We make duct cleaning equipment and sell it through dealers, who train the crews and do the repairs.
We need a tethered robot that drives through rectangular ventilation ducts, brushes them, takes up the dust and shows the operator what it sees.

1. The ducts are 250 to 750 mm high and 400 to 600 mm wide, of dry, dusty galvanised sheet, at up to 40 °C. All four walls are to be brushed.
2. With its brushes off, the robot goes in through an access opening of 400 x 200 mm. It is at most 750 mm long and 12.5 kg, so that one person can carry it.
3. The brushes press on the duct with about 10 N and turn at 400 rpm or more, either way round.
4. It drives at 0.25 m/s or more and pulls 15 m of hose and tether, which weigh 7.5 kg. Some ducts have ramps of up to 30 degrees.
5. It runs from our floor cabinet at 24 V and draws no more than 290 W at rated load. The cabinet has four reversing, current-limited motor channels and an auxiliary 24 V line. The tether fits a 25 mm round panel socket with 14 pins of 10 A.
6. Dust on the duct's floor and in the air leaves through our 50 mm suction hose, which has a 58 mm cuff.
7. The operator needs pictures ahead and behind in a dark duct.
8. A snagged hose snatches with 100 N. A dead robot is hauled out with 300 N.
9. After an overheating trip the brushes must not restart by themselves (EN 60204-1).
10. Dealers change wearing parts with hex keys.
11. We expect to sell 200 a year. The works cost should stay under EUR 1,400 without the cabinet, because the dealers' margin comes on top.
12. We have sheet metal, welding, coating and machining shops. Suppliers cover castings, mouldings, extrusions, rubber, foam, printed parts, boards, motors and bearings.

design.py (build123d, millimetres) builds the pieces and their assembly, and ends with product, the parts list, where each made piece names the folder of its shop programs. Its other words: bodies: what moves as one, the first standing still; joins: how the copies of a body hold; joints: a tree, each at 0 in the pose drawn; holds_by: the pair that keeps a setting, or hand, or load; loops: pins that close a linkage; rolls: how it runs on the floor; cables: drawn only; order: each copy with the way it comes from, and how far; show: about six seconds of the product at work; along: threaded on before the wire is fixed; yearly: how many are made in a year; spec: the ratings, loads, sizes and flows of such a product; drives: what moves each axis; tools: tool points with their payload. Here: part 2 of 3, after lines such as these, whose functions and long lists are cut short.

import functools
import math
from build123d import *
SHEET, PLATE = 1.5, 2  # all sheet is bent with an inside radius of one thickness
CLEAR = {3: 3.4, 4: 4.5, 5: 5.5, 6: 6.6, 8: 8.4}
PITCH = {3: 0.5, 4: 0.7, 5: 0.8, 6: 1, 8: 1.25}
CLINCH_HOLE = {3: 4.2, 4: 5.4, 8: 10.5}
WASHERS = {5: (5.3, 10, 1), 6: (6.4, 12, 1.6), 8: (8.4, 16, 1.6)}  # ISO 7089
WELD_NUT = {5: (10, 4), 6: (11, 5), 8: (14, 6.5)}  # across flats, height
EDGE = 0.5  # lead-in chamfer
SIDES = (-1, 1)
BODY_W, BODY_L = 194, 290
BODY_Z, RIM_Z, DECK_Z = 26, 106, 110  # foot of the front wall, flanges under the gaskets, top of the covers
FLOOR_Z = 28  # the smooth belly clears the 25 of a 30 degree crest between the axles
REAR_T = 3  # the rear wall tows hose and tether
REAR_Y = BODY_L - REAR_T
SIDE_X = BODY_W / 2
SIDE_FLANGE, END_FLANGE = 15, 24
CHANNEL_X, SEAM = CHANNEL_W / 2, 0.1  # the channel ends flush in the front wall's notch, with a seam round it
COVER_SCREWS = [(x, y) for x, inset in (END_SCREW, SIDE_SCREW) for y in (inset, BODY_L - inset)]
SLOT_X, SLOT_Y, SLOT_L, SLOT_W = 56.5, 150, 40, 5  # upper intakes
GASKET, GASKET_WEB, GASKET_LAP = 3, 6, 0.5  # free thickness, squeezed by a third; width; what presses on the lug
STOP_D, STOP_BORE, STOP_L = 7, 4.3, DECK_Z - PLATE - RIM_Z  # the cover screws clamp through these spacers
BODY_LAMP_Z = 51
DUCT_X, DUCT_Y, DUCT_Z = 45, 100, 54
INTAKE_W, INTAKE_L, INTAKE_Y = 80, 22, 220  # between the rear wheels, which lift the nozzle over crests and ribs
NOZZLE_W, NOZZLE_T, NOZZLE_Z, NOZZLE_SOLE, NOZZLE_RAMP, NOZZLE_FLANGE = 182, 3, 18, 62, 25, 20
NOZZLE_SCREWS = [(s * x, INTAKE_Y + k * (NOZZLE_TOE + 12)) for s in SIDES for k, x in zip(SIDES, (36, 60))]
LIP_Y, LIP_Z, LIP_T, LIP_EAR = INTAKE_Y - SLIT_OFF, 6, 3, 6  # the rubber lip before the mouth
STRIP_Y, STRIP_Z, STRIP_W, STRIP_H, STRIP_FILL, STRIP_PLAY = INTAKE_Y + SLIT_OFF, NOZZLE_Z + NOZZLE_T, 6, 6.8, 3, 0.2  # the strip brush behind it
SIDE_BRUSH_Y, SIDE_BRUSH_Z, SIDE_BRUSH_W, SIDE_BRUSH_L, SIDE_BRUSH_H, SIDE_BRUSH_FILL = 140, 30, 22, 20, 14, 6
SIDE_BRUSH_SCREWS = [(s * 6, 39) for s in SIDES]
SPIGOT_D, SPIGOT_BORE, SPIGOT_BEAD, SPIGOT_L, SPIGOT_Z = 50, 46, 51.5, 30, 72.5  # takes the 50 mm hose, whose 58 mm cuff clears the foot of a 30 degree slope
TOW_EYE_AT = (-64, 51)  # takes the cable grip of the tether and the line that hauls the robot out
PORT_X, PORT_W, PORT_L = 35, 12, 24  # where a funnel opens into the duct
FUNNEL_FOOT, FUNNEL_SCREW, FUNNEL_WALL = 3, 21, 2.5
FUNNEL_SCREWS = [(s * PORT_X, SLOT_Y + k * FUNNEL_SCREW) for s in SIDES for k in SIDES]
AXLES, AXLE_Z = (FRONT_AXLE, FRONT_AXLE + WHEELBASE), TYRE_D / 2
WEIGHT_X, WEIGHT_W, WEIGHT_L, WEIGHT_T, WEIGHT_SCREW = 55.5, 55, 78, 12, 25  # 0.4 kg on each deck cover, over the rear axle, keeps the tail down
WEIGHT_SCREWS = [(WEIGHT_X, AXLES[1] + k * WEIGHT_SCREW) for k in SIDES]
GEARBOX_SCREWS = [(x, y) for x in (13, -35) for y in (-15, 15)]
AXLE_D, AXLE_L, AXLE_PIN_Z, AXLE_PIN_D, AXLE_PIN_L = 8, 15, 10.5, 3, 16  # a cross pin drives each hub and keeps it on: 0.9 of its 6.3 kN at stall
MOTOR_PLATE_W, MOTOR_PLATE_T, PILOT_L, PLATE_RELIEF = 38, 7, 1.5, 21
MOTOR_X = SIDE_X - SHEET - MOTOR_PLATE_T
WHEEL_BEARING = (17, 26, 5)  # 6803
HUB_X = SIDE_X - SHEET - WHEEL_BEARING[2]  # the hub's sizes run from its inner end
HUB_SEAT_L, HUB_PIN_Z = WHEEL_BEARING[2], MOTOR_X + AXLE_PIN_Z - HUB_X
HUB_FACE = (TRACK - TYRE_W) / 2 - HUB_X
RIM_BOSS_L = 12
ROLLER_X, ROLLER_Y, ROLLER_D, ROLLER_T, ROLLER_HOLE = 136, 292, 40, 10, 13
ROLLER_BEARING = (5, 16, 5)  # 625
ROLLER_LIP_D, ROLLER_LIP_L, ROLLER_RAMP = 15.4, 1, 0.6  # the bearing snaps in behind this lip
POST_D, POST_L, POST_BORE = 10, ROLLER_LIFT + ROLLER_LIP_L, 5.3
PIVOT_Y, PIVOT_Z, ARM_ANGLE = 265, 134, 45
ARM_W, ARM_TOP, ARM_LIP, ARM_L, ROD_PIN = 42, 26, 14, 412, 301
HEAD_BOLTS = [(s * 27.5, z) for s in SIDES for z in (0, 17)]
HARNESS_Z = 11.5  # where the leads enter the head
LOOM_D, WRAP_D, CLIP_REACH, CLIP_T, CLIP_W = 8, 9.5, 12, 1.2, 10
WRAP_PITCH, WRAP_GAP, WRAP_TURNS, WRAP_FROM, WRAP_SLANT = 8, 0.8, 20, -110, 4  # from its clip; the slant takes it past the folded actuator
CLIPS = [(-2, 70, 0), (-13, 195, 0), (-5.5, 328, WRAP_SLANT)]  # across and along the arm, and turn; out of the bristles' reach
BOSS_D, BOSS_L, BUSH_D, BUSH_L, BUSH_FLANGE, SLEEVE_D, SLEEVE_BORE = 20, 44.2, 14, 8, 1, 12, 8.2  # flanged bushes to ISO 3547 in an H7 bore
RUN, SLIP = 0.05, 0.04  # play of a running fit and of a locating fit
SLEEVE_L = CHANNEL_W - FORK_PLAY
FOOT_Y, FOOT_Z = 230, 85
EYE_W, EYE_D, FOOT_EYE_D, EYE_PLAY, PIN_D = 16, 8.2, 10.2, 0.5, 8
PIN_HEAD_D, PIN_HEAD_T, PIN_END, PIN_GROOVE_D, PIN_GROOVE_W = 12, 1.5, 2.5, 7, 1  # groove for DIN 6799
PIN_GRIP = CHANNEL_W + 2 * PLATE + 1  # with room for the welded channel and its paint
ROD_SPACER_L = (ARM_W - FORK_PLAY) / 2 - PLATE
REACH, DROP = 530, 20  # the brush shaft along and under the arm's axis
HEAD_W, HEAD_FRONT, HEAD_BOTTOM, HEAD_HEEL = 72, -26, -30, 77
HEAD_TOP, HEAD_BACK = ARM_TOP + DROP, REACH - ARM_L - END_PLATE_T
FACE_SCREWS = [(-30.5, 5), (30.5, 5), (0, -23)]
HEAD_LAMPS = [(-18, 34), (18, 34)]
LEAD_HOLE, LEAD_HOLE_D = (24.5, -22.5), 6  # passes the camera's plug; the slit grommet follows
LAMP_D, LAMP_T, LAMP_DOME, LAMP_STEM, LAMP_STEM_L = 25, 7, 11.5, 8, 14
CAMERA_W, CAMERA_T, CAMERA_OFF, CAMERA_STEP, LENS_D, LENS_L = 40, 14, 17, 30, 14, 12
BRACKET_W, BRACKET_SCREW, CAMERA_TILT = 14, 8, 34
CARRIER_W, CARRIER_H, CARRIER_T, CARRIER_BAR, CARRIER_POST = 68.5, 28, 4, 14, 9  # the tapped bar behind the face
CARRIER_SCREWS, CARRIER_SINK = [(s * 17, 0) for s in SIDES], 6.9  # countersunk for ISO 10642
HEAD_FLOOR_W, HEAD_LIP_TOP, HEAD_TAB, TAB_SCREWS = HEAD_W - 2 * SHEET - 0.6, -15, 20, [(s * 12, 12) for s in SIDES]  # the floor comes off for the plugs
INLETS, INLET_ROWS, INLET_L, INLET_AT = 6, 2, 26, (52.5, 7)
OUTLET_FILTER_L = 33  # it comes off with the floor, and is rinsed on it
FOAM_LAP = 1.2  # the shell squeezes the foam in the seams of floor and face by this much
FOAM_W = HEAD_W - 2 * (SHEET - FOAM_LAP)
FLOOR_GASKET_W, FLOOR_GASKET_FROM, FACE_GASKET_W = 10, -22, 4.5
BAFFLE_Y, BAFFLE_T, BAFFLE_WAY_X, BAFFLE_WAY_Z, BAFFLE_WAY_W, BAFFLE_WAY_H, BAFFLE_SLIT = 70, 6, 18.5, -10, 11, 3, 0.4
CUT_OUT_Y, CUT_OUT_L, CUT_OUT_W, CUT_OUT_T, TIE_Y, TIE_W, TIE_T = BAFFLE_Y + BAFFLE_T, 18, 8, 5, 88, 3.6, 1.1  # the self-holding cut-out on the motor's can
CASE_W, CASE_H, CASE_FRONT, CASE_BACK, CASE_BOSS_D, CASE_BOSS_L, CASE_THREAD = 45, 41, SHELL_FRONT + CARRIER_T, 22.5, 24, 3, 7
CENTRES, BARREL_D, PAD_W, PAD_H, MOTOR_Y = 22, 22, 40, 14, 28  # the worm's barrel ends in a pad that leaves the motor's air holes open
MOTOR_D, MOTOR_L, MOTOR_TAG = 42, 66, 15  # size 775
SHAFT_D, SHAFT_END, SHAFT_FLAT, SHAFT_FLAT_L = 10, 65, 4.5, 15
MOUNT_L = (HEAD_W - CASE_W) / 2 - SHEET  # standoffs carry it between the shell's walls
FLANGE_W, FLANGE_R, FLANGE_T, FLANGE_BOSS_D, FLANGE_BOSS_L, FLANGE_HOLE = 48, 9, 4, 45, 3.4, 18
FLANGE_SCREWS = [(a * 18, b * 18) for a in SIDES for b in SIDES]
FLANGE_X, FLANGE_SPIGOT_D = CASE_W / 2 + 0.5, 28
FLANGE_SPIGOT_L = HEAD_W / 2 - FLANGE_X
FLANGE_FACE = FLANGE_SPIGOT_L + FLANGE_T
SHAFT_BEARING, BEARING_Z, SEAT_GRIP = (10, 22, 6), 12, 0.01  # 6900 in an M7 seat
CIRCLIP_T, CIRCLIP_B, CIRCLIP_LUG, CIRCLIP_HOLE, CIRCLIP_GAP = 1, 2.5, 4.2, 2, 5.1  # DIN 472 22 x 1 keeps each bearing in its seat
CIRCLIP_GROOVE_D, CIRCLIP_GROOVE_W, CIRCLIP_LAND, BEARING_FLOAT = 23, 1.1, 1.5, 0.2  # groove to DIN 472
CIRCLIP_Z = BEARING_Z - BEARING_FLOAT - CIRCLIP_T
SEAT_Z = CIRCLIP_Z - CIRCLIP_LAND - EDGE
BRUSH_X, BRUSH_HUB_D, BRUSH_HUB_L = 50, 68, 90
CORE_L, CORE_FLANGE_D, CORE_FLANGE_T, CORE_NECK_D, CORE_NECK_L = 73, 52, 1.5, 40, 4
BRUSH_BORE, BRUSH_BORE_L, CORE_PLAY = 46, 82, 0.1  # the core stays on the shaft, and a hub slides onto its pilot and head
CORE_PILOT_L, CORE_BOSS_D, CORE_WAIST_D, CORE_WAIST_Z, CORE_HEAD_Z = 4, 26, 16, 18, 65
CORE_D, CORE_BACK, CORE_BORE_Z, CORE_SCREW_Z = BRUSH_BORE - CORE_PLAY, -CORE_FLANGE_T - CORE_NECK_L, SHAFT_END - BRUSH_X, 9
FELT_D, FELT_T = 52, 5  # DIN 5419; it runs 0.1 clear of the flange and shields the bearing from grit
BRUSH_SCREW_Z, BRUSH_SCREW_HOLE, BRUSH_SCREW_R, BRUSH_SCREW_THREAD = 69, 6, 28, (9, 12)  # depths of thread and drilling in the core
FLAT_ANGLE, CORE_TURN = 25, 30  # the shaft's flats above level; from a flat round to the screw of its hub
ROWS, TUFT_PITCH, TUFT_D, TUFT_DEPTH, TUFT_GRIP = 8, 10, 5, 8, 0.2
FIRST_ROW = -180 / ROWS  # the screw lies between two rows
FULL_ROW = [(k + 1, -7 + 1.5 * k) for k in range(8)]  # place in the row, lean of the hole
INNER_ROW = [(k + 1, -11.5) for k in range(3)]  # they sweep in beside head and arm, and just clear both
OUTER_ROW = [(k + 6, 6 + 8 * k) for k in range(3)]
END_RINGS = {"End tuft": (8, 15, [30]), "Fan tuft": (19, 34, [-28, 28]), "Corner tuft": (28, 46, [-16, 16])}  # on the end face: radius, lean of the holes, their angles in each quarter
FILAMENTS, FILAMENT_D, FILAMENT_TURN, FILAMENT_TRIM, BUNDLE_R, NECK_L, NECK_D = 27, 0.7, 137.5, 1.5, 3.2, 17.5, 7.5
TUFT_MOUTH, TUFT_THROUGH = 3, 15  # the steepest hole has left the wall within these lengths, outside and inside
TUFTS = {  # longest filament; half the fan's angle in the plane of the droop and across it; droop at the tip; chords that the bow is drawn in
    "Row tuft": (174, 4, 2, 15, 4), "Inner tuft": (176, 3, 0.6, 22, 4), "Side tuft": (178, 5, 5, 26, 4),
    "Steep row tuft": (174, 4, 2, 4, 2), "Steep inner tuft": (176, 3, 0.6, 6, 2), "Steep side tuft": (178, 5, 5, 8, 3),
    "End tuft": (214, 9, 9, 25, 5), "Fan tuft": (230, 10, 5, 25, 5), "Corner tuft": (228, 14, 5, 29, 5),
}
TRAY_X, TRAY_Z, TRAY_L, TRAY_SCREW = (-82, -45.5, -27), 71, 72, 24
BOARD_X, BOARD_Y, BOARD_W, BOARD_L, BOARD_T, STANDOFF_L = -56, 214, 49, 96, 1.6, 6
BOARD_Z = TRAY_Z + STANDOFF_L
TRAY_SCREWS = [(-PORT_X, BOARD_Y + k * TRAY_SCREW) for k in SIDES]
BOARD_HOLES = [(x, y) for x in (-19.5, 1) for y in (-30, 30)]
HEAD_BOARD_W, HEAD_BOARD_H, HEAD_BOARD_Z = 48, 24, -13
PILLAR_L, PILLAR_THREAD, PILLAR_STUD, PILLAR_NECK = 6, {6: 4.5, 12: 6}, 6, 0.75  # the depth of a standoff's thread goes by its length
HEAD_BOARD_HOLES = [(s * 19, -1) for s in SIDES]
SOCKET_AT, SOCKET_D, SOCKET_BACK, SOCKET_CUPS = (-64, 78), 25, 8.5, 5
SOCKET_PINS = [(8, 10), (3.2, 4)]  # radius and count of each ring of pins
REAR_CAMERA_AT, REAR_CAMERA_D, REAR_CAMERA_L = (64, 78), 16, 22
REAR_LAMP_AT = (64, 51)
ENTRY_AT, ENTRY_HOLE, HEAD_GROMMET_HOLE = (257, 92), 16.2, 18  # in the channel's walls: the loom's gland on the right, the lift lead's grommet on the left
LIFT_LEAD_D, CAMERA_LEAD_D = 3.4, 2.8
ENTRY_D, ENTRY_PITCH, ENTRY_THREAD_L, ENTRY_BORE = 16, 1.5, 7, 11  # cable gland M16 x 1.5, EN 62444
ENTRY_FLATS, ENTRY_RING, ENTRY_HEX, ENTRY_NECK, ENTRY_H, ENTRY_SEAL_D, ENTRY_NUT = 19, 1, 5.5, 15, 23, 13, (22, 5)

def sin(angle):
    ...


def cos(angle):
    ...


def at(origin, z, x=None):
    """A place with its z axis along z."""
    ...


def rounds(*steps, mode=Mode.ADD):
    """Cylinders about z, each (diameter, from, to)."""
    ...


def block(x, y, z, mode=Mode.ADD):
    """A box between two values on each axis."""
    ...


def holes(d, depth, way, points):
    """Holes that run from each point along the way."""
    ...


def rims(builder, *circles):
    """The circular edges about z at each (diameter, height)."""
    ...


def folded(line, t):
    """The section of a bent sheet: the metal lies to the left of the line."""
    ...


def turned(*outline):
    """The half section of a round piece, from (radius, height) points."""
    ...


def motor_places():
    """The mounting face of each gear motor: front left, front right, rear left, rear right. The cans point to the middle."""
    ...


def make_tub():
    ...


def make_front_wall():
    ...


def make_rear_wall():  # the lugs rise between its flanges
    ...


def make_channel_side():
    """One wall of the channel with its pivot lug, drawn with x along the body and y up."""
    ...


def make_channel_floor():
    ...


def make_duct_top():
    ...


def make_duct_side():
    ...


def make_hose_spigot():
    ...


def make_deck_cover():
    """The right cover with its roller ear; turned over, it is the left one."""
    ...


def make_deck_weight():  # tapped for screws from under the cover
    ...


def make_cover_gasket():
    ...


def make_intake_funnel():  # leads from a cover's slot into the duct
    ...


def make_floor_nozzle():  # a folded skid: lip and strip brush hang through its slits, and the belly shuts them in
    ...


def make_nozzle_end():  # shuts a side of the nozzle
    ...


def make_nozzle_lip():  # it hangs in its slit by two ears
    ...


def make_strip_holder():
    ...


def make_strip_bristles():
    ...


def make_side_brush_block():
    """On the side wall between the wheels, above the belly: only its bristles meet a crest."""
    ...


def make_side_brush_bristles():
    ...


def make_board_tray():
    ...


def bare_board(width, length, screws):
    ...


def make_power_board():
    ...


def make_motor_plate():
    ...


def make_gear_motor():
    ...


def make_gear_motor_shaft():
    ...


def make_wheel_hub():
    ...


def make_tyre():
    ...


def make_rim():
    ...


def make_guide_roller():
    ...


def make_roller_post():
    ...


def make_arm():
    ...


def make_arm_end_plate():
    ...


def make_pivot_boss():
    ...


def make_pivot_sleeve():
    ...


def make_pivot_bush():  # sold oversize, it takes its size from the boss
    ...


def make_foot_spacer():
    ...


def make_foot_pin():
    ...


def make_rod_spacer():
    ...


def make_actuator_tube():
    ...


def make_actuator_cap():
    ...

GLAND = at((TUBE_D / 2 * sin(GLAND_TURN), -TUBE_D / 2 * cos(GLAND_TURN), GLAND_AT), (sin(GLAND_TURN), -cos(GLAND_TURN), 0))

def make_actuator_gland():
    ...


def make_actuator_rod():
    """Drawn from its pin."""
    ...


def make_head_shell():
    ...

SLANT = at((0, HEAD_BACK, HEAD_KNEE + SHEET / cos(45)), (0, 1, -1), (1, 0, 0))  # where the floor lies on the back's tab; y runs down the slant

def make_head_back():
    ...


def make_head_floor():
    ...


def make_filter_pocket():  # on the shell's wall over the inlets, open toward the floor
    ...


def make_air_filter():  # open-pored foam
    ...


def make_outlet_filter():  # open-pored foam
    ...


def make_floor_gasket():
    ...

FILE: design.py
def make_face_gasket():  # closes the seam above the carrier
    high = HEAD_TOP - SHEET + FOAM_LAP - CARRIER_H / 2
    with BuildPart() as gasket:
        with BuildSketch() as outline:
            with Locations((0, CARRIER_H / 2)):
                Rectangle(FOAM_W, high, align=(Align.CENTER, Align.MIN))
                Rectangle(FOAM_W - 2 * FACE_GASKET_W, high - FACE_GASKET_W, align=(Align.CENTER, Align.MIN), mode=Mode.SUBTRACT)
            fillet(outline.vertices().group_by(Axis.Y)[-1], SHEET + FOAM_LAP)
        extrude(amount=GASKET)
    return gasket.part


def make_face_carrier():  # on the gear motor's front: it takes the screws of face and camera bracket
    with BuildPart() as carrier:
        with BuildSketch():
            Rectangle(CARRIER_W, CARRIER_H)
            with GridLocations(1, CARRIER_H + CARRIER_BAR, 1, 2):
                RectangleRounded(CARRIER_W - 2 * CARRIER_POST, CARRIER_H, 3, mode=Mode.SUBTRACT)
        extrude(amount=-CARRIER_T)
        holes(4, CARRIER_T, (0, 0, -1), FACE_SCREWS[:2])
        holes(3, CARRIER_T, (0, 0, -1), [(s * BRACKET_SCREW, 0) for s in SIDES])
        with Locations(*CARRIER_SCREWS):
            CounterSinkHole(CLEAR[3] / 2, CARRIER_SINK / 2, CARRIER_T, 90)
    return carrier.part


def make_air_baffle():  # keeps the motor from breathing its own warm air
    low, high = HEAD_BOTTOM + SHEET, HEAD_TOP - SHEET
    with BuildPart() as baffle:
        with BuildSketch():
            with Locations((0, (low + high) / 2)):
                RectangleRounded(HEAD_W - 2 * SHEET, high - low, SHEET)
            with Locations((0, CENTRES)):
                Circle(MOTOR_D / 2, mode=Mode.SUBTRACT)
                Rectangle(MOTOR_D / 2.5, MOTOR_D, align=(Align.CENTER, Align.MIN), mode=Mode.SUBTRACT)
            with Locations(*[(s * BAFFLE_WAY_X, BAFFLE_WAY_Z) for s in SIDES]):  # the leads are pushed up the slits
                SlotOverall(BAFFLE_WAY_W, BAFFLE_WAY_H, mode=Mode.SUBTRACT)
                Rectangle(BAFFLE_SLIT, BAFFLE_WAY_Z - low, align=(Align.CENTER, Align.MAX), mode=Mode.SUBTRACT)
        extrude(amount=BAFFLE_T)
    return baffle.part


def make_head_board():
    return bare_board(HEAD_BOARD_W, HEAD_BOARD_H, HEAD_BOARD_HOLES)


def make_head_face():
    with BuildPart() as face:
        with BuildSketch():
            with Locations((0, (HEAD_TOP + HEAD_BOTTOM) / 2)):
                RectangleRounded(HEAD_W, HEAD_TOP - HEAD_BOTTOM, 1)
            for points, d in ((FACE_SCREWS, CLEAR[4]), (HEAD_LAMPS, CLINCH_HOLE[LAMP_STEM]), ([LEAD_HOLE], LEAD_HOLE_D), ([(s * BRACKET_SCREW, 0) for s in SIDES], CLEAR[3])):
                with Locations(*points):
                    Circle(d / 2, mode=Mode.SUBTRACT)
        extrude(amount=SHEET)
    return face.part


def make_camera_bracket():
    x, top = CAMERA_W / 2 + SHEET, CAMERA_OFF + BRACKET_W / 2
    with BuildPart() as bracket:
        extrude(Plane.XZ * folded([(-x, top), (-x, 0), (x, 0), (x, top)], SHEET), BRACKET_W / 2, both=True)
        fillet(bracket.edges().filter_by(Axis.X).group_by(Axis.Z)[-1], BRACKET_W / 2 - 1)
        holes(CLEAR[3], 2 * x, (1, 0, 0), [(-x, 0, CAMERA_OFF)])
        holes(CLEAR[3], SHEET, (0, 0, 1), [(s * BRACKET_SCREW, 0, 0) for s in SIDES])
    return bracket.part


def make_head_camera():
    front = CAMERA_T / 2
    with BuildPart() as camera:
        with BuildSketch():
            RectangleRounded(CAMERA_W, CAMERA_W, 2.5)
        extrude(amount=front, both=True)
        fillet(camera.edges().group_by(Axis.Z)[-1], 1)
        with BuildSketch(Plane.XY.offset(front)):
            RectangleRounded(CAMERA_STEP, CAMERA_STEP, 1)
            with GridLocations(CAMERA_STEP - 5, CAMERA_STEP - 5, 2, 2):
                Circle(0.9, mode=Mode.SUBTRACT)
        extrude(amount=2.5)
        rounds((19, front, front + 4.5), (12, front, front + LENS_L), (LENS_D, front + LENS_L - 4, front + LENS_L))  # lock ring and M12 lens
        revolve(turned((0, front + LENS_L - 2), (4, front + LENS_L - 2), (6, front + LENS_L), (0, front + LENS_L)), Axis.Z, mode=Mode.SUBTRACT)
        for s in SIDES:
            holes(3, 5, (-s, 0, 0), [(s * CAMERA_W / 2, 0, 0)])
    return camera.part


def dome(d, high):
    with BuildPart() as lens:
        with BuildSketch(Plane.XZ):
            with BuildLine():
                Polyline((0, high), (0, 0), (d / 2, 0))
                TangentArc((0, high), (d / 2, 0), tangent=(1, 0))
            make_face()
        revolve(axis=Axis.Z)
    return lens.part


def make_lamp():
    with BuildPart() as lamp:
        rounds((LAMP_D, 0, LAMP_T), (LAMP_STEM, -LAMP_STEM_L, 0))
        chamfer(rims(lamp, (LAMP_D, LAMP_T), (LAMP_STEM, -LAMP_STEM_L)), EDGE)
        revolve(turned((0, 2), (5, 2), (LAMP_D / 2 - 2.5, LAMP_T), (0, LAMP_T)), Axis.Z, mode=Mode.SUBTRACT)  # reflector
        rounds((7, 2, 3), (4, 3, 4.5))  # the LED
    return lamp.part


def make_brush_motor():  # gear case and motor
    x = CASE_W / 2
    with BuildPart() as motor:
        with Locations(at((0, MOTOR_Y, CENTRES), (0, 1, 0), (1, 0, 0))):
            rounds((MOTOR_D, 0, MOTOR_L))
            fillet(motor.edges().filter_by(GeomType.CIRCLE), 1.5)
            for s in SIDES:
                block((s * MOTOR_TAG - 0.25, s * MOTOR_TAG + 0.25), (-2.4, 2.4), (MOTOR_L, MOTOR_L + 7))
                block((-7, 7), (s * 18, s * MOTOR_D), (50, 56), Mode.SUBTRACT)  # cooling windows
            holes(5.5, 5, (0, 0, 1), [(a * 7.5, b * 13, 0) for a in SIDES for b in SIDES])  # air holes
            rounds((BARREL_D, CASE_FRONT - MOTOR_Y, 0), (15, MOTOR_L, MOTOR_L + 4))
        with BuildSketch(Plane.XZ.offset(-MOTOR_Y)):
            with Locations((0, CENTRES)):
                SlotOverall(PAD_W, PAD_H)
        extrude(amount=MOTOR_Y - CASE_BACK)
        block((-x, x), (CASE_FRONT, CASE_BACK), (-CASE_H / 2, CASE_H / 2))
        for s in SIDES:
            with Locations(at((s * x, 0, 0), (s, 0, 0))):
                rounds((CASE_BOSS_D - RUN, 0, CASE_BOSS_L))
            holes(3, CASE_THREAD, (-s, 0, 0), [(s * x, y, z) for y, z in FLANGE_SCREWS])
        holes(SHAFT_D + 0.1, 2 * SHAFT_END, (1, 0, 0), [(-SHAFT_END, 0, 0)])
        holes(3, CASE_THREAD, (0, 1, 0), [(u, CASE_FRONT, z) for u, z in CARRIER_SCREWS])
        holes(3, CASE_THREAD, (0, -1, 0), [(u, CASE_BACK, HEAD_BOARD_Z + v) for u, v in HEAD_BOARD_HOLES])
    return motor.part


def make_thermal_cut_out():
    with BuildPart() as switch:
        block((-MOTOR_D / 2 - CUT_OUT_T, -MOTOR_D / 2), (-CUT_OUT_W / 2, CUT_OUT_W / 2), (-CUT_OUT_L, 0))
    return switch.part


def make_motor_tie():  # holds the cut-out on the can
    r, x, y = MOTOR_D / 2, MOTOR_D / 2 + CUT_OUT_T, CUT_OUT_W / 2
    leave = math.degrees(math.atan2(y, x) + math.acos(r / math.hypot(x, y)))
    with BuildSketch() as held:
        Circle(r)
        Polygon((-r * cos(leave), r * sin(leave)), (-x, y), (-x, -y), (-r * cos(leave), -r * sin(leave)), align=None)
    with BuildPart() as tie:
        with BuildSketch():
            offset(held.sketch, TIE_T)
            with Locations((r + 2.5, 0)):
                Rectangle(4, 6)
            add(held.sketch, mode=Mode.SUBTRACT)
        extrude(amount=TIE_W / 2, both=True)
    return tie.part


def make_cross_shaft():  # the gear motor's output; its flats face +x
    with BuildPart() as shaft:
        rounds((SHAFT_D, -SHAFT_END, SHAFT_END))
        chamfer(shaft.edges().filter_by(GeomType.CIRCLE), 0.4)
        for s in SIDES:
            block((SHAFT_FLAT, SHAFT_D), (-SHAFT_D, SHAFT_D), (s * (SHAFT_END - SHAFT_FLAT_L), s * SHAFT_END), Mode.SUBTRACT)
    return shaft.part


def make_side_flange():
    seat, width = SHAFT_BEARING[1] - SEAT_GRIP, SHAFT_BEARING[2]
    spigot, top = FLANGE_SPIGOT_D, FLANGE_FACE + FLANGE_BOSS_L
    with BuildPart() as flange:
        with BuildSketch(Plane.XY.offset(FLANGE_SPIGOT_L)):
            RectangleRounded(FLANGE_W, FLANGE_W, FLANGE_R)
            with Locations(*FLANGE_SCREWS):
                Circle(CLEAR[3] / 2, mode=Mode.SUBTRACT)
        extrude(amount=FLANGE_T)
        rounds((spigot, 0, FLANGE_SPIGOT_L), (FLANGE_BOSS_D, FLANGE_FACE, top))
        rounds((CASE_BOSS_D, 0, SEAT_Z), (seat, 0, BEARING_Z + width), (FLANGE_HOLE, 0, top), mode=Mode.SUBTRACT)
        rounds((CIRCLIP_GROOVE_D, CIRCLIP_Z, CIRCLIP_Z + CIRCLIP_GROOVE_W), mode=Mode.SUBTRACT)
        chamfer(rims(flange, (spigot, 0), (CASE_BOSS_D, 0), (seat, SEAT_Z)), EDGE)
    return flange.part


# ---------------------------------------------------------------- brushes


def tuft_holes():
    """Each hole in a brush hub as (kind of tuft, place of its mouth); z points out of the hole, and y round the hub."""
    rows = [(kind, FIRST_ROW + 360 * j / ROWS, row) for j in range(ROWS) for kind, row in ([("Inner tuft", INNER_ROW), ("Side tuft", OUTER_ROW)] if j % 2 else [("Row tuft", FULL_ROW)])]
    return [*[(kind, Rot(0, 0, turn) * Pos(BRUSH_HUB_D / 2, 0, k * TUFT_PITCH) * Rot(0, 90 - lean, 0)) for kind, turn, row in rows for k, lean in row],
            *[(kind, Rot(0, 0, FIRST_ROW + 90 * quarter + angle) * Pos(r, 0, BRUSH_HUB_L) * Rot(0, lean, 0)) for kind, (r, lean, angles) in END_RINGS.items() for quarter in range(4) for angle in angles]]


@functools.cache
def make_brush_hub():
    with BuildPart() as hub:
        rounds((BRUSH_HUB_D, 0, BRUSH_HUB_L))
        rounds((BRUSH_BORE, 0, BRUSH_BORE_L), mode=Mode.SUBTRACT)
        chamfer(rims(hub, (BRUSH_HUB_D, 0), (BRUSH_HUB_D, BRUSH_HUB_L), (BRUSH_BORE, 0)), 1)
        with Locations(*[place for _, place in tuft_holes()]):
            rounds((TUFT_D, -TUFT_THROUGH, TUFT_MOUTH), mode=Mode.SUBTRACT)
        with Locations(at((0, 0, BRUSH_SCREW_Z), (1, 0, 0))):
            rounds((CLEAR[3], 0, BRUSH_SCREW_R), (BRUSH_SCREW_HOLE, BRUSH_SCREW_R, BRUSH_HUB_D), mode=Mode.SUBTRACT)
    return hub.part


def make_brush_core():
    with BuildPart() as core:
        rounds((CORE_NECK_D, CORE_BACK, 0), (CORE_FLANGE_D, -CORE_FLANGE_T, 0), (CORE_D, 0, CORE_PILOT_L), (CORE_BOSS_D, 0, CORE_WAIST_Z), (CORE_WAIST_D, 0, CORE_L), (CORE_D, CORE_HEAD_Z, CORE_L))
        rounds((SHAFT_D, CORE_BACK, CORE_BORE_Z), mode=Mode.SUBTRACT)
        chamfer(rims(core, (CORE_D, CORE_L), (CORE_NECK_D, CORE_BACK), (SHAFT_D, CORE_BACK)), EDGE)
        holes(5, CORE_BOSS_D, (1, 0, 0), [(0, 0, CORE_SCREW_Z)])
        x, y = cos(CORE_TURN), sin(CORE_TURN)
        for d, depth in zip((3, 3 - PITCH[3]), BRUSH_SCREW_THREAD):
            holes(d, depth, (-x, -y, 0), [(x * CORE_D / 2, y * CORE_D / 2, BRUSH_SCREW_Z)])
    return core.part


def make_dust_ring():
    return make_ring(CORE_NECK_D, FELT_D, -CORE_FLANGE_T - FELT_T, -CORE_FLANGE_T)


def filament(k, length, fan, width, droop, chords):
    """The k-th filament from the middle of a tuft: the further out, the more it strays; it bends most at its root."""
    out = math.sqrt((k + 0.5) / FILAMENTS)
    x, y, stray = out * cos(k * FILAMENT_TURN), out * sin(k * FILAMENT_TURN), (1 + out) / 2
    points, chord = [Vector(x * BUNDLE_R, y * BUNDLE_R, NECK_L)], (length - k * k % 7 * FILAMENT_TRIM - NECK_L) / chords
    for j in range(chords):
        down, aside = droop * (1 - (1 - (j + 0.5) / chords) ** 2) + fan * stray * x, width * stray * y
        points.append(points[-1] + Vector(sin(down) * cos(aside), sin(aside), cos(down) * cos(aside)) * chord)
    with BuildPart() as hair:
        with BuildSketch(*[Plane(origin=point, x_dir=(1, 0, 0)) for point in points]):
            RegularPolygon(FILAMENT_D / 2, 6, major_radius=False)
        loft(ruled=True, clean=False)
    return hair.part


@functools.cache
def make_tuft(*sizes):
    """Filaments folded into their hole and packed tight at the neck; from there they fan out and droop toward +x."""
    filaments = [filament(k, *sizes) for k in range(FILAMENTS)]
    with BuildPart() as tuft:
        r = (TUFT_D + TUFT_GRIP) / 2
        revolve(turned((0, -TUFT_DEPTH), (r, -TUFT_DEPTH), (r, TUFT_MOUTH), (NECK_D / 2, NECK_L), (0, NECK_L)), Axis.Z)
        add(filaments, clean=False)
    return tuft.part


# ---------------------------------------------------------------- bought electrics


def make_rear_camera():
    with BuildPart() as camera:
        rounds((REAR_CAMERA_D, -REAR_CAMERA_L, 0), (22, 0, 4))
        fillet(rims(camera, (22, 4)), 2.5)
    return camera.part


def socket_pins():
    return [(r * cos(360 * k / count), r * sin(360 * k / count)) for r, count in SOCKET_PINS for k in range(count)]


def make_tether_socket():
    with BuildPart() as shell:
        rounds((SOCKET_D, -SOCKET_BACK, 14), (SOCKET_D + 4, -2.5, 0))
        chamfer(rims(shell, (SOCKET_D, 14)), 0.4)
        rounds((SOCKET_D - 3.5, -SOCKET_BACK, 14), mode=Mode.SUBTRACT)
        block((-1.1, 1.1), (0, SOCKET_D / 2 - 1), (1, 14), Mode.SUBTRACT)  # slot for the plug's key
    return shell.part


def make_socket_insert():
    with BuildPart() as insert:
        rounds((SOCKET_D - 3.5, -SOCKET_BACK, 1))
        holes(1.5, SOCKET_BACK + 1, (0, 0, -1), [(x, y, 1) for x, y in socket_pins()])
    return insert.part


def make_socket_pins():
    with BuildPart() as pins:
        with Locations(*socket_pins()):
            rounds((1.5, -SOCKET_BACK - SOCKET_CUPS, 11))
    return pins.part


# ---------------------------------------------------------------- standard parts


def key_socket(flats, top, depth):
    with BuildSketch(Plane.XY.offset(top - depth)) as socket:
        RegularPolygon(flats / 2, 6, major_radius=False)
    extrude(socket.sketch, depth, mode=Mode.SUBTRACT)


def make_cap_screw(d, length):  # ISO 4762
    head, flats = {3: (5.5, 2.5), 4: (7, 3), 5: (8.5, 4), 6: (10, 5), 8: (13, 6)}[d]
    with BuildPart() as screw:
        rounds((d, -length, 0), (head, 0, d))
        chamfer(rims(screw, (d, -length), (head, d)), d / 10)
        key_socket(flats, d, 0.55 * d)
    return screw.part


def make_button_screw(d, length):  # ISO 7380
    head, high, flats = 1.9 * d, 0.55 * d, {3: 2, 4: 2.5, 5: 3}[d]
    with BuildPart() as screw:
        with BuildSketch(Plane.XZ):
            with BuildLine():
                Polyline((0.4 * d, high), (0, high), (0, -length), (0.4 * d, -length), (d / 2, d / 10 - length), (d / 2, 0), (head / 2, 0), (head / 2, 0.08 * d))
                RadiusArc((0.4 * d, high), (head / 2, 0.08 * d), d)
            make_face()
        revolve(axis=Axis.Z)
        key_socket(flats, high, 0.6 * high)
    return screw.part


def make_sunk_screw(d, length):  # ISO 10642
    with BuildPart() as screw:
        revolve(turned((0, -length), (0.4 * d, -length), (d / 2, d / 10 - length), (d / 2, -0.62 * d), (1.12 * d, 0), (0, 0)), Axis.Z)
        key_socket(2 * d / 3, 0, d / 3)
    return screw.part


def make_set_screw(d, length):  # ISO 4026
    with BuildPart() as screw:
        rounds((d, -length, 0))
        chamfer(rims(screw, (d, -length)), 0.12 * d)
        key_socket(d / 2, 0, 0.39 * min(length, d))
    return screw.part


def make_nut(d, flats, high, collar=0):
    with BuildPart() as nut:
        with BuildSketch():
            RegularPolygon(flats / 2, 6, major_radius=False, rotation=30)
        extrude(amount=high)
        edge = flats / 20
        revolve(turned((0, 0), (flats / 2, 0), (0.6 * flats, edge), (0.6 * flats, high - edge), (flats / 2, high), (0, high)), Axis.Z, mode=Mode.INTERSECT)
        if collar:
            rounds((0.94 * flats, high, high + collar))
            fillet(rims(nut, (0.94 * flats, high + collar)), collar / 2)
        rounds((d, 0, high + collar), mode=Mode.SUBTRACT)
    return nut.part


def make_lock_nut(d):
    return make_nut(d, *{4: (7, 3.2, 1.8), 6: (10, 5.2, 1.8)}[d])


def make_ring(bore, d, low, high):
    with BuildPart() as ring:
        rounds((d, low, high))
        rounds((bore, low, high), mode=Mode.SUBTRACT)
    return ring.part


def make_washer(d):
    return make_ring(*WASHERS[d][:2], 0, WASHERS[d][2])


def make_clinch_nut(d):
    body, high, shank = {3: (6.3, 1.5, 0.9), 4: (7.9, 2, 0.9), 8: (12.7, 5.5, 1.4)}[d]
    with BuildPart() as nut:
        rounds((body, 0, high), (CLINCH_HOLE[d], -shank, 0))
        rounds((d, -shank, high), mode=Mode.SUBTRACT)
    return nut.part


def make_stud():
    with BuildPart() as stud:
        rounds((4, 0, 10))
        chamfer(rims(stud, (4, 10)), 0.4)
    return stud.part


def make_spring_pin(d, length):  # ISO 8752, about its middle; the slit is shut
    return make_ring(0.6 * d, d, -length / 2, length / 2)


def make_pillar(length):
    with BuildPart() as pillar:
        add(make_nut(3, 5.5, length))
        rounds((3, 0, length - PILLAR_THREAD[length]), (3 - 1.3 * PITCH[3], -PILLAR_NECK, 0), (3, -PILLAR_STUD, -PILLAR_NECK))
        chamfer(rims(pillar, (3, -PILLAR_STUD)), 0.3)
    return pillar.part


def make_tow_eye():  # eye bolt M6
    with BuildPart() as bolt:
        revolve(turned((0, -13), (2.4, -13), (3, -12.4), (3, 0), (10, 0), (10, 2.7), (9.8, 2.7), (2.2, 6), (0, 6)), Axis.Z)
        with Locations(Pos(0, 0, 18) * Rot(90, 0, 0)):
            Torus(14, 4)
    return bolt.part


def make_inner_ring(bore, d, width):
    return make_ring(bore, bore + 0.32 * (d - bore), 0, width)


def make_outer_ring(bore, d, width):
    with BuildPart() as ring:
        rounds((d, 0, width))
        rounds((d - 0.25 * (d - bore), 0, 0.3), (d - 0.25 * (d - bore), width - 0.3, width), (bore + 0.32 * (d - bore) + 0.1, 0, width), mode=Mode.SUBTRACT)
    return ring.part


def make_e_clip():  # DIN 6799
    with BuildPart() as clip:
        with BuildSketch():
            Circle(PIN_GROOVE_D)
            Circle(PIN_GROOVE_D / 2, mode=Mode.SUBTRACT)
            Rectangle(2 * PIN_GROOVE_D, 5.85, align=(Align.MIN, Align.CENTER), mode=Mode.SUBTRACT)
        extrude(amount=0.9)
    return clip.part


def make_flange_circlip():  # DIN 472, sprung into its groove
    outer = CIRCLIP_GROOVE_D / 2
    reach, across = outer - CIRCLIP_LUG + CIRCLIP_HOLE, CIRCLIP_GAP / 2 + CIRCLIP_HOLE  # a plier hole from the middle of the ring, and of the gap
    turn = math.degrees(math.asin(across / reach))
    with BuildPart() as ring:
        with BuildSketch() as outline:
            Circle(outer + CIRCLIP_B)
            with Locations((0, -0.2 * CIRCLIP_B)):  # the ring thins toward its lugs
                Circle(outer - 0.8 * CIRCLIP_B, mode=Mode.SUBTRACT)
            with Locations(Rot(0, 0, turn) * Pos(-CIRCLIP_GAP / 4, -outer)):
                Rectangle(2 * CIRCLIP_HOLE + CIRCLIP_GAP / 2, 2 * CIRCLIP_LUG)
            mirror(about=Plane.YZ)
            Circle(outer, mode=Mode.INTERSECT)
            Rectangle(CIRCLIP_GAP, 2 * outer, align=(Align.CENTER, Align.MAX), mode=Mode.SUBTRACT)
            fillet(outline.vertices(), 0.2 * CIRCLIP_B)
            with Locations(*[(s * across, -reach * cos(turn)) for s in SIDES]):
                Circle(CIRCLIP_HOLE / 2, mode=Mode.SUBTRACT)
        extrude(amount=CIRCLIP_T)
    return ring.part


def make_grommet(hole, bore, panel):
    d, lip = {6: (9, 1.5), 16: (21, 2), 18: (23, 2)}[round(hole)]
    with BuildPart() as grommet:
        rounds((d, 0, lip), (d, -panel - lip, -panel))
        fillet(grommet.edges().filter_by(GeomType.CIRCLE), 0.4 * lip)
        rounds((hole, -panel, 0))
        rounds((bore, -panel - lip, lip), mode=Mode.SUBTRACT)
    return grommet.part


def make_cable_clip(d):
    with BuildPart() as clip:
        with BuildSketch(Plane.XZ):
            with Locations((0, d / 2 + CLIP_T)):
                Circle(d / 2 + CLIP_T)
            Rectangle(CLIP_REACH + 4.5, 2 * CLIP_T, align=Align.MIN)
            with Locations((0, d / 2 + CLIP_T)):
                Circle(d / 2, mode=Mode.SUBTRACT)
        extrude(amount=CLIP_W / 2, both=True)
        holes(4.4, 2 * CLIP_T, (0, 0, 1), [(CLIP_REACH, 0, 0)])
    return clip.part


def make_spiral_wrap():
    inner, outer, band = LOOM_D / 2, WRAP_D / 2, WRAP_PITCH - WRAP_GAP
    with BuildPart() as wrap:
        with BuildLine() as path:
            Helix(WRAP_PITCH, WRAP_TURNS * WRAP_PITCH, inner)
        sweep(turned((inner, 0), (outer, 0), (outer, band), (inner, band)), path.line, is_frenet=True)
    return wrap.part


def make_lead_tie():  # drawn tight on the lift's lead behind its grommet
    with BuildPart() as tie:
        with BuildSketch():
            Circle(LIFT_LEAD_D / 2 + TIE_T)
            with Locations((LIFT_LEAD_D / 2 + 2.5, 0)):
                Rectangle(4, 6)
            Circle(LIFT_LEAD_D / 2, mode=Mode.SUBTRACT)
        extrude(amount=TIE_W)
    return tie.part


def make_gland_body():
    with BuildPart() as body:
        with Locations((0, 0, ENTRY_RING)):
            add(make_nut(ENTRY_BORE, ENTRY_FLATS, ENTRY_HEX - ENTRY_RING))
        rounds((ENTRY_D, -ENTRY_THREAD_L, ENTRY_NECK))
        chamfer(rims(body, (ENTRY_D, -ENTRY_THREAD_L)), EDGE)
        rounds((ENTRY_BORE, -ENTRY_THREAD_L, ENTRY_HEX), (ENTRY_SEAL_D, ENTRY_HEX, ENTRY_NECK), mode=Mode.SUBTRACT)
    return body.part

def make_gland_dome():
    with BuildPart() as nut:
        rounds((ENTRY_FLATS - 1, ENTRY_HEX + 1, ENTRY_H))
        fillet(rims(nut, (ENTRY_FLATS - 1, ENTRY_H)), 3)
        with Locations((0, 0, ENTRY_HEX + 1)):
            add(make_nut(ENTRY_D, ENTRY_FLATS, ENTRY_NECK - ENTRY_HEX - 1))
        rounds((ENTRY_D, 0, ENTRY_NECK + 1), (ENTRY_SEAL_D, 0, ENTRY_H - 2), (ENTRY_BORE, 0, ENTRY_H), mode=Mode.SUBTRACT)
    return nut.part


def make_gland_seal():  # as the dome squeezes it onto the loom
    return make_ring(LOOM_D, ENTRY_SEAL_D, ENTRY_HEX, ENTRY_H - 2)


# ---------------------------------------------------------------- places

X, Y, Z = Vector(1, 0, 0), Vector(0, 1, 0), Vector(0, 0, 1)


def spot(place, *point):
    return (place * Pos(*point)).position


def heading(place, *way):
    return spot(place, *way) - place.position


def hanging(kind, mouth):
    """How a tuft hangs while its brush stands still: its droop points down, a close row droops as one, and a steep row hardly at all."""
    way, round_hub, steep = heading(mouth, 0, 0, 1), heading(mouth, 0, 1, 0), f"Steep {kind.lower()}"
    pull = round_hub * -round_hub.Z if kind in ("Row tuft", "Inner tuft") else -Z
    return steep if steep in TUFTS and abs(round_hub.Z) < sin(45) else kind, at(mouth.position, way, pull - way * pull.dot(way))


ARM = Pos(0, PIVOT_Y, PIVOT_Z) * Rot(-ARM_ANGLE, 0, 0)
HEAD = ARM * Pos(0, -REACH, -DROP)
FACE = HEAD * at((0, HEAD_FRONT, 0), -Y, X)
CAMERA = FACE * Pos(0, 0, CAMERA_OFF)
CARRIER = FACE * Pos(0, 0, -SHEET)
BRUSH_MOTOR = HEAD * at((0, MOTOR_Y, CENTRES), -Y, X)
FLANGES = [HEAD * at((s * FLANGE_X, 0, 0), s * X, Y) for s in SIDES]
HEAD_BOARD = HEAD * at((0, CASE_BACK + PILLAR_L, HEAD_BOARD_Z), Y, -X)
SHAFT = at(HEAD.position, X, (0, -cos(FLAT_ANGLE), sin(FLAT_ANGLE)))
CORES = [SHAFT * Rot(180, 0, 0) * Pos(0, 0, BRUSH_X), SHAFT * Pos(0, 0, BRUSH_X)]
BRUSHES = [core * Rot(0, 0, CORE_TURN) for core in CORES]
TUFTS_SET = [(side, *hanging(kind, brush * hole)) for side, brush in enumerate(BRUSHES) for kind, hole in tuft_holes()]
TUFT_PLACES = {name: [(side, place) for side, kind, place in TUFTS_SET if kind == name] for name in TUFTS}
FOOT, ROD_EYE = Vector(0, FOOT_Y, FOOT_Z), spot(ARM, 0, -ROD_PIN, 0)
ACTUATOR, LENGTH = at(FOOT, ROD_EYE - FOOT, X), (ROD_EYE - FOOT).length
MOTORS = motor_places()
HUBS = [place * Pos(0, 0, HUB_X - MOTOR_X) for place in MOTORS]
ROLLERS = [Pos(s * ROLLER_X, ROLLER_Y, DECK_Z + POST_L) for s in SIDES]  # on top of the posts
LAMPS = [at((0, 0, BODY_LAMP_Z), -Y, X), *[FACE * Pos(x, z) for x, z in HEAD_LAMPS], at((REAR_LAMP_AT[0], BODY_L, REAR_LAMP_AT[1]), Y, X)]
SOCKET = at((SOCKET_AT[0], REAR_Y, SOCKET_AT[1]), Y, -X)
REAR_CAMERA = at((REAR_CAMERA_AT[0], BODY_L, REAR_CAMERA_AT[1]), Y, X)
TOW_EYE = at((TOW_EYE_AT[0], BODY_L, TOW_EYE_AT[1]), Y, X)
SIDE_BRUSHES = [Pos(s * (SIDE_X + SIDE_BRUSH_W / 2), SIDE_BRUSH_Y) for s in SIDES]
ALONG_BODY = at((0, 0, 0), X, Y)  # for flat pieces that stand along the body
OVER = Rot(180, 0, 0)
COVERS = [Rot(0, 180, 0), Rot(0, 0, 0)]
CLIP_PLACES = [ARM * Pos(x, -y, ARM_TOP - PLATE) * Rot(0, 0, turn) * OVER for x, y, turn in CLIPS]
WRAP = CLIP_PLACES[2] * at((0, WRAP_FROM, CLIP_T + WRAP_D / 2), Y, X)
LIFT_ENTRY, LOOM_ENTRY = [at((s * (CHANNEL_X + PLATE), *ENTRY_AT), s * X, Z) for s in SIDES]  # z points into the bays
POCKETS = [HEAD * at((s * (HEAD_W / 2 - SHEET), *INLET_AT), -s * X, -s * Y) for s in SIDES]

if __name__ == "__main__":
    m4_nut, m4_button, m4_short, m3_button = make_clinch_nut(4), make_button_screw(4, 8), make_button_screw(4, 6), make_button_screw(3, 6)
    gear_motor, motor_shaft, motor_plate, wheel_hub, tyre, rim = make_gear_motor(), make_gear_motor_shaft(), make_motor_plate(), make_wheel_hub(), make_tyre(), make_rim()
    motor_screw, flange_screw, lamp, lamp_lens = make_button_screw(4, 14), make_cap_screw(3, 10), make_lamp(), dome(LAMP_D - 1, LAMP_DOME)
    assembly = Compound(children=[
        Pos() * make_tub(),  # Tub-1
        Pos() * make_front_wall(),  # Front wall-1
        Pos(0, BODY_L) * Rot(0, 0, 180) * make_rear_wall(),  # Rear wall-1
        *[Pos(x) * ALONG_BODY * make_channel_side() for x in (-CHANNEL_X - PLATE, CHANNEL_X)],  # Channel side
        Pos() * make_channel_floor(),  # Channel floor-1
        Pos() * make_duct_top(),  # Duct top-1
        *[Pos(x) * ALONG_BODY * make_duct_side() for x in (-DUCT_X, DUCT_X - PLATE)],  # Duct side
        at((0, REAR_Y, SPIGOT_Z), Y) * make_hose_spigot(),  # Hose spigot-1
        *[Pos(s * x, y, RIM_Z - (REAR_T if y > BODY_L - END_FLANGE else SHEET)) * OVER * m4_nut for s in SIDES for x, y in COVER_SCREWS],  # Cover nut
        *[Pos(x, y, DUCT_Z - PLATE) * OVER * m4_nut for x, y in FUNNEL_SCREWS + TRAY_SCREWS],  # Duct nut
        *[Pos(x, y, FLOOR_Z + SHEET) * m4_nut for x, y in NOZZLE_SCREWS],  # Floor nut
        Pos() * make_floor_nozzle(),  # Floor nozzle-1
        *[Pos(x, INTAKE_Y) * ALONG_BODY * make_nozzle_end() for x in (-NOZZLE_W / 2 - NOZZLE_T, NOZZLE_W / 2)],  # Nozzle end
        *[Pos(x, y, FLOOR_Z - NOZZLE_T) * OVER * m4_button for x, y in NOZZLE_SCREWS],  # Nozzle screw
        at((0, LIP_Y, 0), -Y, X) * make_nozzle_lip(),  # Nozzle lip-1
        Pos(0, STRIP_Y) * make_strip_holder(),  # Strip brush holder-1
        Pos(0, STRIP_Y) * make_strip_bristles(),  # Strip brush bristles-1
        *[at((s * (SIDE_X - SHEET), SIDE_BRUSH_Y + y, z), -s * X) * make_clinch_nut(3) for s in SIDES for y, z in SIDE_BRUSH_SCREWS],  # Side brush nut
        *[place * make_side_brush_block() for place in SIDE_BRUSHES],  # Side brush block
        *[place * make_side_brush_bristles() for place in SIDE_BRUSHES],  # Side brush bristles
        *[at((s * (SIDE_X + SIDE_BRUSH_W), SIDE_BRUSH_Y + y, z), s * X) * make_button_screw(3, 25) for s in SIDES for y, z in SIDE_BRUSH_SCREWS],  # Side brush screw
        TOW_EYE * make_tow_eye(),  # Tow eye-1
        TOW_EYE * OVER * Pos(0, 0, REAR_T) * make_lock_nut(6),  # Tow eye nut-1
        *[Pos(s * PORT_X, SLOT_Y, DUCT_Z) * Rot(0, 0, 90 - 90 * s) * make_intake_funnel() for s in SIDES],  # Intake funnel
        *[Pos(x, y, DUCT_Z + FUNNEL_FOOT) * m4_button for x, y in FUNNEL_SCREWS],  # Funnel screw
        *[Pos(0, 0, RIM_Z + GASKET / 2) * turn * make_cover_gasket() for turn in COVERS],  # Cover gasket
        *[Pos(0, 0, DECK_Z - PLATE / 2) * turn * make_deck_cover() for turn in COVERS],  # Deck cover
        *[Pos(s * WEIGHT_X, AXLES[1], DECK_Z) * make_deck_weight() for s in SIDES],  # Deck weight
        *[Pos(s * x, y, DECK_Z - PLATE) * OVER * make_button_screw(4, 10) for s in SIDES for x, y in WEIGHT_SCREWS],  # Weight screw
        *[Pos(s * x, y, RIM_Z) * make_ring(STOP_BORE, STOP_D, 0, STOP_L) for s in SIDES for x, y in COVER_SCREWS],  # Cover spacer
        *[Pos(s * x, y, DECK_Z) * make_button_screw(4, 10) for s in SIDES for x, y in COVER_SCREWS],  # Cover screw
        Pos() * make_board_tray(),  # Board tray-1
        *[Pos(x, y, DUCT_Z + SHEET) * m4_short for x, y in TRAY_SCREWS],  # Tray screw
        *[Pos(BOARD_X + x, BOARD_Y + y, TRAY_Z) * make_ring(3, CLINCH_HOLE[3], 0, STANDOFF_L) for x, y in BOARD_HOLES],  # Standoff
        Pos(BOARD_X, BOARD_Y, BOARD_Z) * make_power_board(),  # Power board-1
        *[Pos(BOARD_X + x, BOARD_Y + y, BOARD_Z + BOARD_T) * m3_button for x, y in BOARD_HOLES],  # Board screw
        SOCKET * make_tether_socket(),  # Tether socket-1
        SOCKET * make_socket_insert(),  # Socket insert-1
        SOCKET * make_socket_pins(),  # Socket pins-1
        SOCKET * Pos(0, 0, REAR_T) * make_nut(SOCKET_D, 28, 3),  # Socket nut-1
        REAR_CAMERA * make_rear_camera(),  # Rear camera-1
        REAR_CAMERA * Pos(0, 0, 4) * dome(12, 2.5),  # Rear camera lens-1
        REAR_CAMERA * Pos(0, 0, -REAR_T) * OVER * make_nut(REAR_CAMERA_D, 19, 3),  # Rear camera nut-1
        LIFT_ENTRY * make_grommet(ENTRY_HOLE, LIFT_LEAD_D, PLATE),  # Channel grommet-1
        LIFT_ENTRY * Pos(0, 0, 2) * make_lead_tie(),  # Lead tie-1
        LOOM_ENTRY * make_gland_body(),  # Loom gland body-1
        LOOM_ENTRY * make_ring(ENTRY_D, ENTRY_FLATS, 0, ENTRY_RING),  # Loom gland washer-1
        LOOM_ENTRY * make_gland_seal(),  # Loom gland insert-1
        LOOM_ENTRY * make_gland_dome(),  # Loom gland dome-1
        LOOM_ENTRY * Pos(0, 0, -PLATE) * OVER * make_nut(ENTRY_D, *ENTRY_NUT),  # Loom gland locknut-1
        *[place * lamp for place in LAMPS],  # Lamp
        *[place * Pos(0, 0, LAMP_T) * lamp_lens for place in LAMPS],  # Lamp lens
        *[place * Pos(0, 0, -t) * OVER * make_clinch_nut(LAMP_STEM) for place, t in zip(LAMPS, (SHEET, SHEET, SHEET, REAR_T))],  # Lamp nut
        *[place * gear_motor for place in MOTORS],  # Gear motor
        *[place * motor_shaft for place in MOTORS],  # Gear motor shaft
        *[place * motor_plate for place in MOTORS],  # Motor plate
        *[place * Pos(x, y, MOTOR_PLATE_T + SHEET) * motor_screw for place in MOTORS for x, y in GEARBOX_SCREWS],  # Gear motor screw
        *[place * Pos(0, 0, MOTOR_PLATE_T - WHEEL_BEARING[2]) * make_outer_ring(*WHEEL_BEARING) for place in MOTORS],  # Wheel bearing outer ring
        *[place * Pos(0, 0, MOTOR_PLATE_T - WHEEL_BEARING[2]) * make_inner_ring(*WHEEL_BEARING) for place in MOTORS],  # Wheel bearing inner ring
        *[place * wheel_hub for place in HUBS],  # Wheel hub
        *[place * at((0, 0, HUB_PIN_Z), Y) * make_spring_pin(AXLE_PIN_D, AXLE_PIN_L) for place in HUBS],  # Hub pin
        *[place * Pos(0, 0, HUB_FACE) * rim for place in HUBS],  # Rim
        *[place * Pos(0, 0, HUB_FACE) * tyre for place in HUBS],  # Tyre
        *[place * Pos(0, 0, HUB_FACE + RIM_BOSS_L) * make_washer(5) for place in HUBS],  # Wheel washer
        *[place * Pos(0, 0, HUB_FACE + RIM_BOSS_L + WASHERS[5][2]) * make_cap_screw(5, 16) for place in HUBS],  # Wheel screw
        *[place * Pos(0, 0, -POST_L) * make_roller_post() for place in ROLLERS],  # Roller post
        *[place * Pos(0, 0, -ROLLER_LIP_L) * make_guide_roller() for place in ROLLERS],  # Guide roller
        *[place * make_outer_ring(*ROLLER_BEARING) for place in ROLLERS],  # Roller bearing outer ring
        *[place * make_inner_ring(*ROLLER_BEARING) for place in ROLLERS],  # Roller bearing inner ring
        *[place * Pos(0, 0, ROLLER_BEARING[2]) * make_button_screw(5, 25) for place in ROLLERS],  # Roller screw
        *[place * Pos(0, 0, -POST_L - PLATE) * OVER * make_nut(5, *WELD_NUT[5]) for place in ROLLERS],  # Roller nut
        ACTUATOR * make_actuator_tube(),  # Actuator tube-1
        ACTUATOR * make_actuator_cap(),  # Actuator cap-1
        ACTUATOR * GLAND * make_actuator_gland(),  # Actuator gland-1
        ACTUATOR * Pos(0, 0, LENGTH) * make_actuator_rod(),  # Actuator rod-1
        *[at(FOOT + X * s * (CHANNEL_X - EYE_PLAY / 2), -s * X) * make_foot_spacer() for s in SIDES],  # Foot spacer
        at(FOOT + X * (CHANNEL_X + PLATE), -X) * make_foot_pin(),  # Foot pin-1
        at(FOOT + X * (CHANNEL_X + PLATE - PIN_GRIP), -X, -Z) * make_e_clip(),  # Foot pin clip-1
        ARM * make_arm(),  # Arm-1
        ARM * at((0, -ARM_L, 0), -Y, X) * make_arm_end_plate(),  # Arm end plate-1
        ARM * at((-BOSS_L / 2, 0, 0), X) * make_pivot_boss(),  # Pivot boss-1
        *[ARM * at((s * BOSS_L / 2, 0, 0), s * X, Y) * make_pivot_bush() for s in SIDES],  # Pivot bush
        ARM * at((-SLEEVE_L / 2, 0, 0), X) * make_pivot_sleeve(),  # Pivot sleeve-1
        ARM * at((-CHANNEL_X - PLATE, 0, 0), -X) * make_washer(8),  # Pivot washer-1
        ARM * at((-CHANNEL_X - PLATE - WASHERS[8][2], 0, 0), -X) * make_cap_screw(8, 60),  # Pivot bolt-1
        at((CHANNEL_X + PLATE, PIVOT_Y, PIVOT_Z), X) * make_nut(8, *WELD_NUT[8]),  # Pivot nut-1
        *[ARM * at((s * ROD_SPACER_L, -ROD_PIN, 0), -s * X) * make_rod_spacer() for s in SIDES],  # Rod spacer
        ARM * at((ARM_W / 2, -ROD_PIN, 0), X) * make_washer(6),  # Rod washer-1
        ARM * at((ARM_W / 2 + WASHERS[6][2], -ROD_PIN, 0), X) * make_cap_screw(6, 50),  # Rod bolt-1
        ARM * at((-ARM_W / 2, -ROD_PIN, 0), -X) * make_nut(6, *WELD_NUT[6]),  # Rod nut-1
        *[place * Pos(CLIP_REACH, 0, -PLATE) * make_stud() for place in CLIP_PLACES],  # Clip stud
        *[place * make_cable_clip(LOOM_D) for place in CLIP_PLACES[:2]],  # Cable clip
        CLIP_PLACES[2] * make_cable_clip(WRAP_D),  # Wrap clip-1
        *[place * Pos(CLIP_REACH, 0, 2 * CLIP_T) * make_lock_nut(4) for place in CLIP_PLACES],  # Clip nut
        WRAP * make_spiral_wrap(),  # Spiral wrap-1
        HEAD * make_head_shell(),  # Head shell-1
        HEAD * make_head_floor(),  # Head floor-1
        HEAD * make_head_back(),  # Head back-1
        *[HEAD * SLANT * Pos(x, y, -SHEET) * OVER * m4_nut for x, y in TAB_SCREWS],  # Tab nut
        *[HEAD * SLANT * Pos(x, y, SHEET) * m4_short for x, y in TAB_SCREWS],  # Tab screw
        FACE * Pos(*FACE_SCREWS[2], -2 * SHEET) * OVER * m4_nut,  # Lip nut-1
        FACE * Pos(*FACE_SCREWS[2]) * m4_short,  # Lip screw-1
        *[place * make_filter_pocket() for place in POCKETS],  # Filter pocket
        *[place * make_air_filter() for place in POCKETS],  # Air filter
        HEAD * SLANT * Pos(0, HEAD_TAB + OUTLET_FILTER_L / 2, -GASKET) * make_outlet_filter(),  # Outlet filter-1
        *[HEAD * Pos(s * (FOAM_W - FLOOR_GASKET_W) / 2, (FLOOR_GASKET_FROM + BAFFLE_Y) / 2, HEAD_BOTTOM + SHEET) * make_floor_gasket() for s in SIDES],  # Floor gasket
        FACE * Pos(0, 0, -SHEET - GASKET) * make_face_gasket(),  # Face gasket-1
        HEAD * at((0, BAFFLE_Y + BAFFLE_T, 0), -Y, X) * make_air_baffle(),  # Air baffle-1
        BRUSH_MOTOR * Pos(0, 0, MOTOR_Y - CUT_OUT_Y) * make_thermal_cut_out(),  # Thermal cut-out-1
        BRUSH_MOTOR * Pos(0, 0, MOTOR_Y - TIE_Y) * make_motor_tie(),  # Motor tie-1
        *[HEAD_BOARD * Pos(x, y, -PILLAR_L) * make_pillar(PILLAR_L) for x, y in HEAD_BOARD_HOLES],  # Board pillar
        HEAD_BOARD * make_head_board(),  # Head board-1
        *[HEAD_BOARD * Pos(x, y, BOARD_T) * make_button_screw(3, 5) for x, y in HEAD_BOARD_HOLES],  # Head board screw
        *[HEAD * at((x, HEAD_BACK - SHEET, z + DROP), -Y) * m4_nut for x, z in HEAD_BOLTS],  # Head nut
        *[ARM * at((x, -ARM_L, z), Y) * make_cap_screw(4, 8) for x, z in HEAD_BOLTS],  # Head bolt
        HEAD * at((0, HEAD_BACK, HARNESS_Z + DROP), Y) * make_grommet(HEAD_GROMMET_HOLE, LOOM_D, SHEET),  # Head grommet-1
        FACE * Pos(0, 0, -SHEET) * make_head_face(),  # Head face-1
        FACE * Pos(*LEAD_HOLE) * make_grommet(LEAD_HOLE_D, CAMERA_LEAD_D, SHEET),  # Face grommet-1
        *[FACE * Pos(x, z) * m4_short for x, z in FACE_SCREWS[:2]],  # Face screw
        FACE * make_camera_bracket(),  # Camera bracket-1
        *[FACE * Pos(s * BRACKET_SCREW, 0, SHEET) * m3_button for s in SIDES],  # Bracket screw
        CAMERA * make_head_camera(),  # Head camera-1
        CAMERA * Pos(0, 0, CAMERA_T / 2 + LENS_L - 2) * dome(8, 1.5),  # Head camera lens-1
        *[CAMERA * at((s * (CAMERA_W / 2 + SHEET), 0, 0), s * X) * make_button_screw(3, 5) for s in SIDES],  # Camera screw
        CARRIER * make_face_carrier(),  # Face carrier-1
        *[CARRIER * Pos(x, z, 1.12 * 3 - CARRIER_SINK / 2) * make_sunk_screw(3, 10) for x, z in CARRIER_SCREWS],  # Carrier screw
        HEAD * make_brush_motor(),  # Brush motor-1
        SHAFT * make_cross_shaft(),  # Cross shaft-1
        *[place * Pos(x, y, FLANGE_SPIGOT_L - SHEET - MOUNT_L) * Rot(0, 0, 30) * make_pillar(MOUNT_L) for place in FLANGES for x, y in FLANGE_SCREWS],  # Motor pillar
        *[place * make_side_flange() for place in FLANGES],  # Side flange
        *[place * Pos(0, 0, BEARING_Z) * make_outer_ring(*SHAFT_BEARING) for place in FLANGES],  # Shaft bearing outer ring
        *[place * Pos(0, 0, BEARING_Z) * make_inner_ring(*SHAFT_BEARING) for place in FLANGES],  # Shaft bearing inner ring
        *[place * Pos(0, 0, CIRCLIP_Z) * make_flange_circlip() for place in FLANGES],  # Flange circlip
        *[place * Pos(x, y, FLANGE_FACE) * flange_screw for place in FLANGES for x, y in FLANGE_SCREWS],  # Flange screw
        *[place * make_brush_core() for place in CORES],  # Brush core
        *[place * at((SHAFT_FLAT + 8, 0, CORE_SCREW_Z), X) * make_set_screw(5, 8) for place in CORES],  # Core screw
        *[place * make_dust_ring() for place in CORES],  # Dust ring
        *[place * at((BRUSH_SCREW_R, 0, BRUSH_SCREW_Z), X) * make_cap_screw(3, 12) for place in BRUSHES],  # Brush screw
        *[place * make_brush_hub() for place in BRUSHES],  # Brush hub
        *[place * make_tuft(*TUFTS["Row tuft"]) for _, place in TUFT_PLACES["Row tuft"]],  # Row tuft
        *[place * make_tuft(*TUFTS["Steep row tuft"]) for _, place in TUFT_PLACES["Steep row tuft"]],  # Steep row tuft
        *[place * make_tuft(*TUFTS["Inner tuft"]) for _, place in TUFT_PLACES["Inner tuft"]],  # Inner tuft
        *[place * make_tuft(*TUFTS["Steep inner tuft"]) for _, place in TUFT_PLACES["Steep inner tuft"]],  # Steep inner tuft
        *[place * make_tuft(*TUFTS["Side tuft"]) for _, place in TUFT_PLACES["Side tuft"]],  # Side tuft
        *[place * make_tuft(*TUFTS["Steep side tuft"]) for _, place in TUFT_PLACES["Steep side tuft"]],  # Steep side tuft
        *[place * make_tuft(*TUFTS["End tuft"]) for _, place in TUFT_PLACES["End tuft"]],  # End tuft
        *[place * make_tuft(*TUFTS["Fan tuft"]) for _, place in TUFT_PLACES["Fan tuft"]],  # Fan tuft
        *[place * make_tuft(*TUFTS["Corner tuft"]) for _, place in TUFT_PLACES["Corner tuft"]],  # Corner tuft
    ])
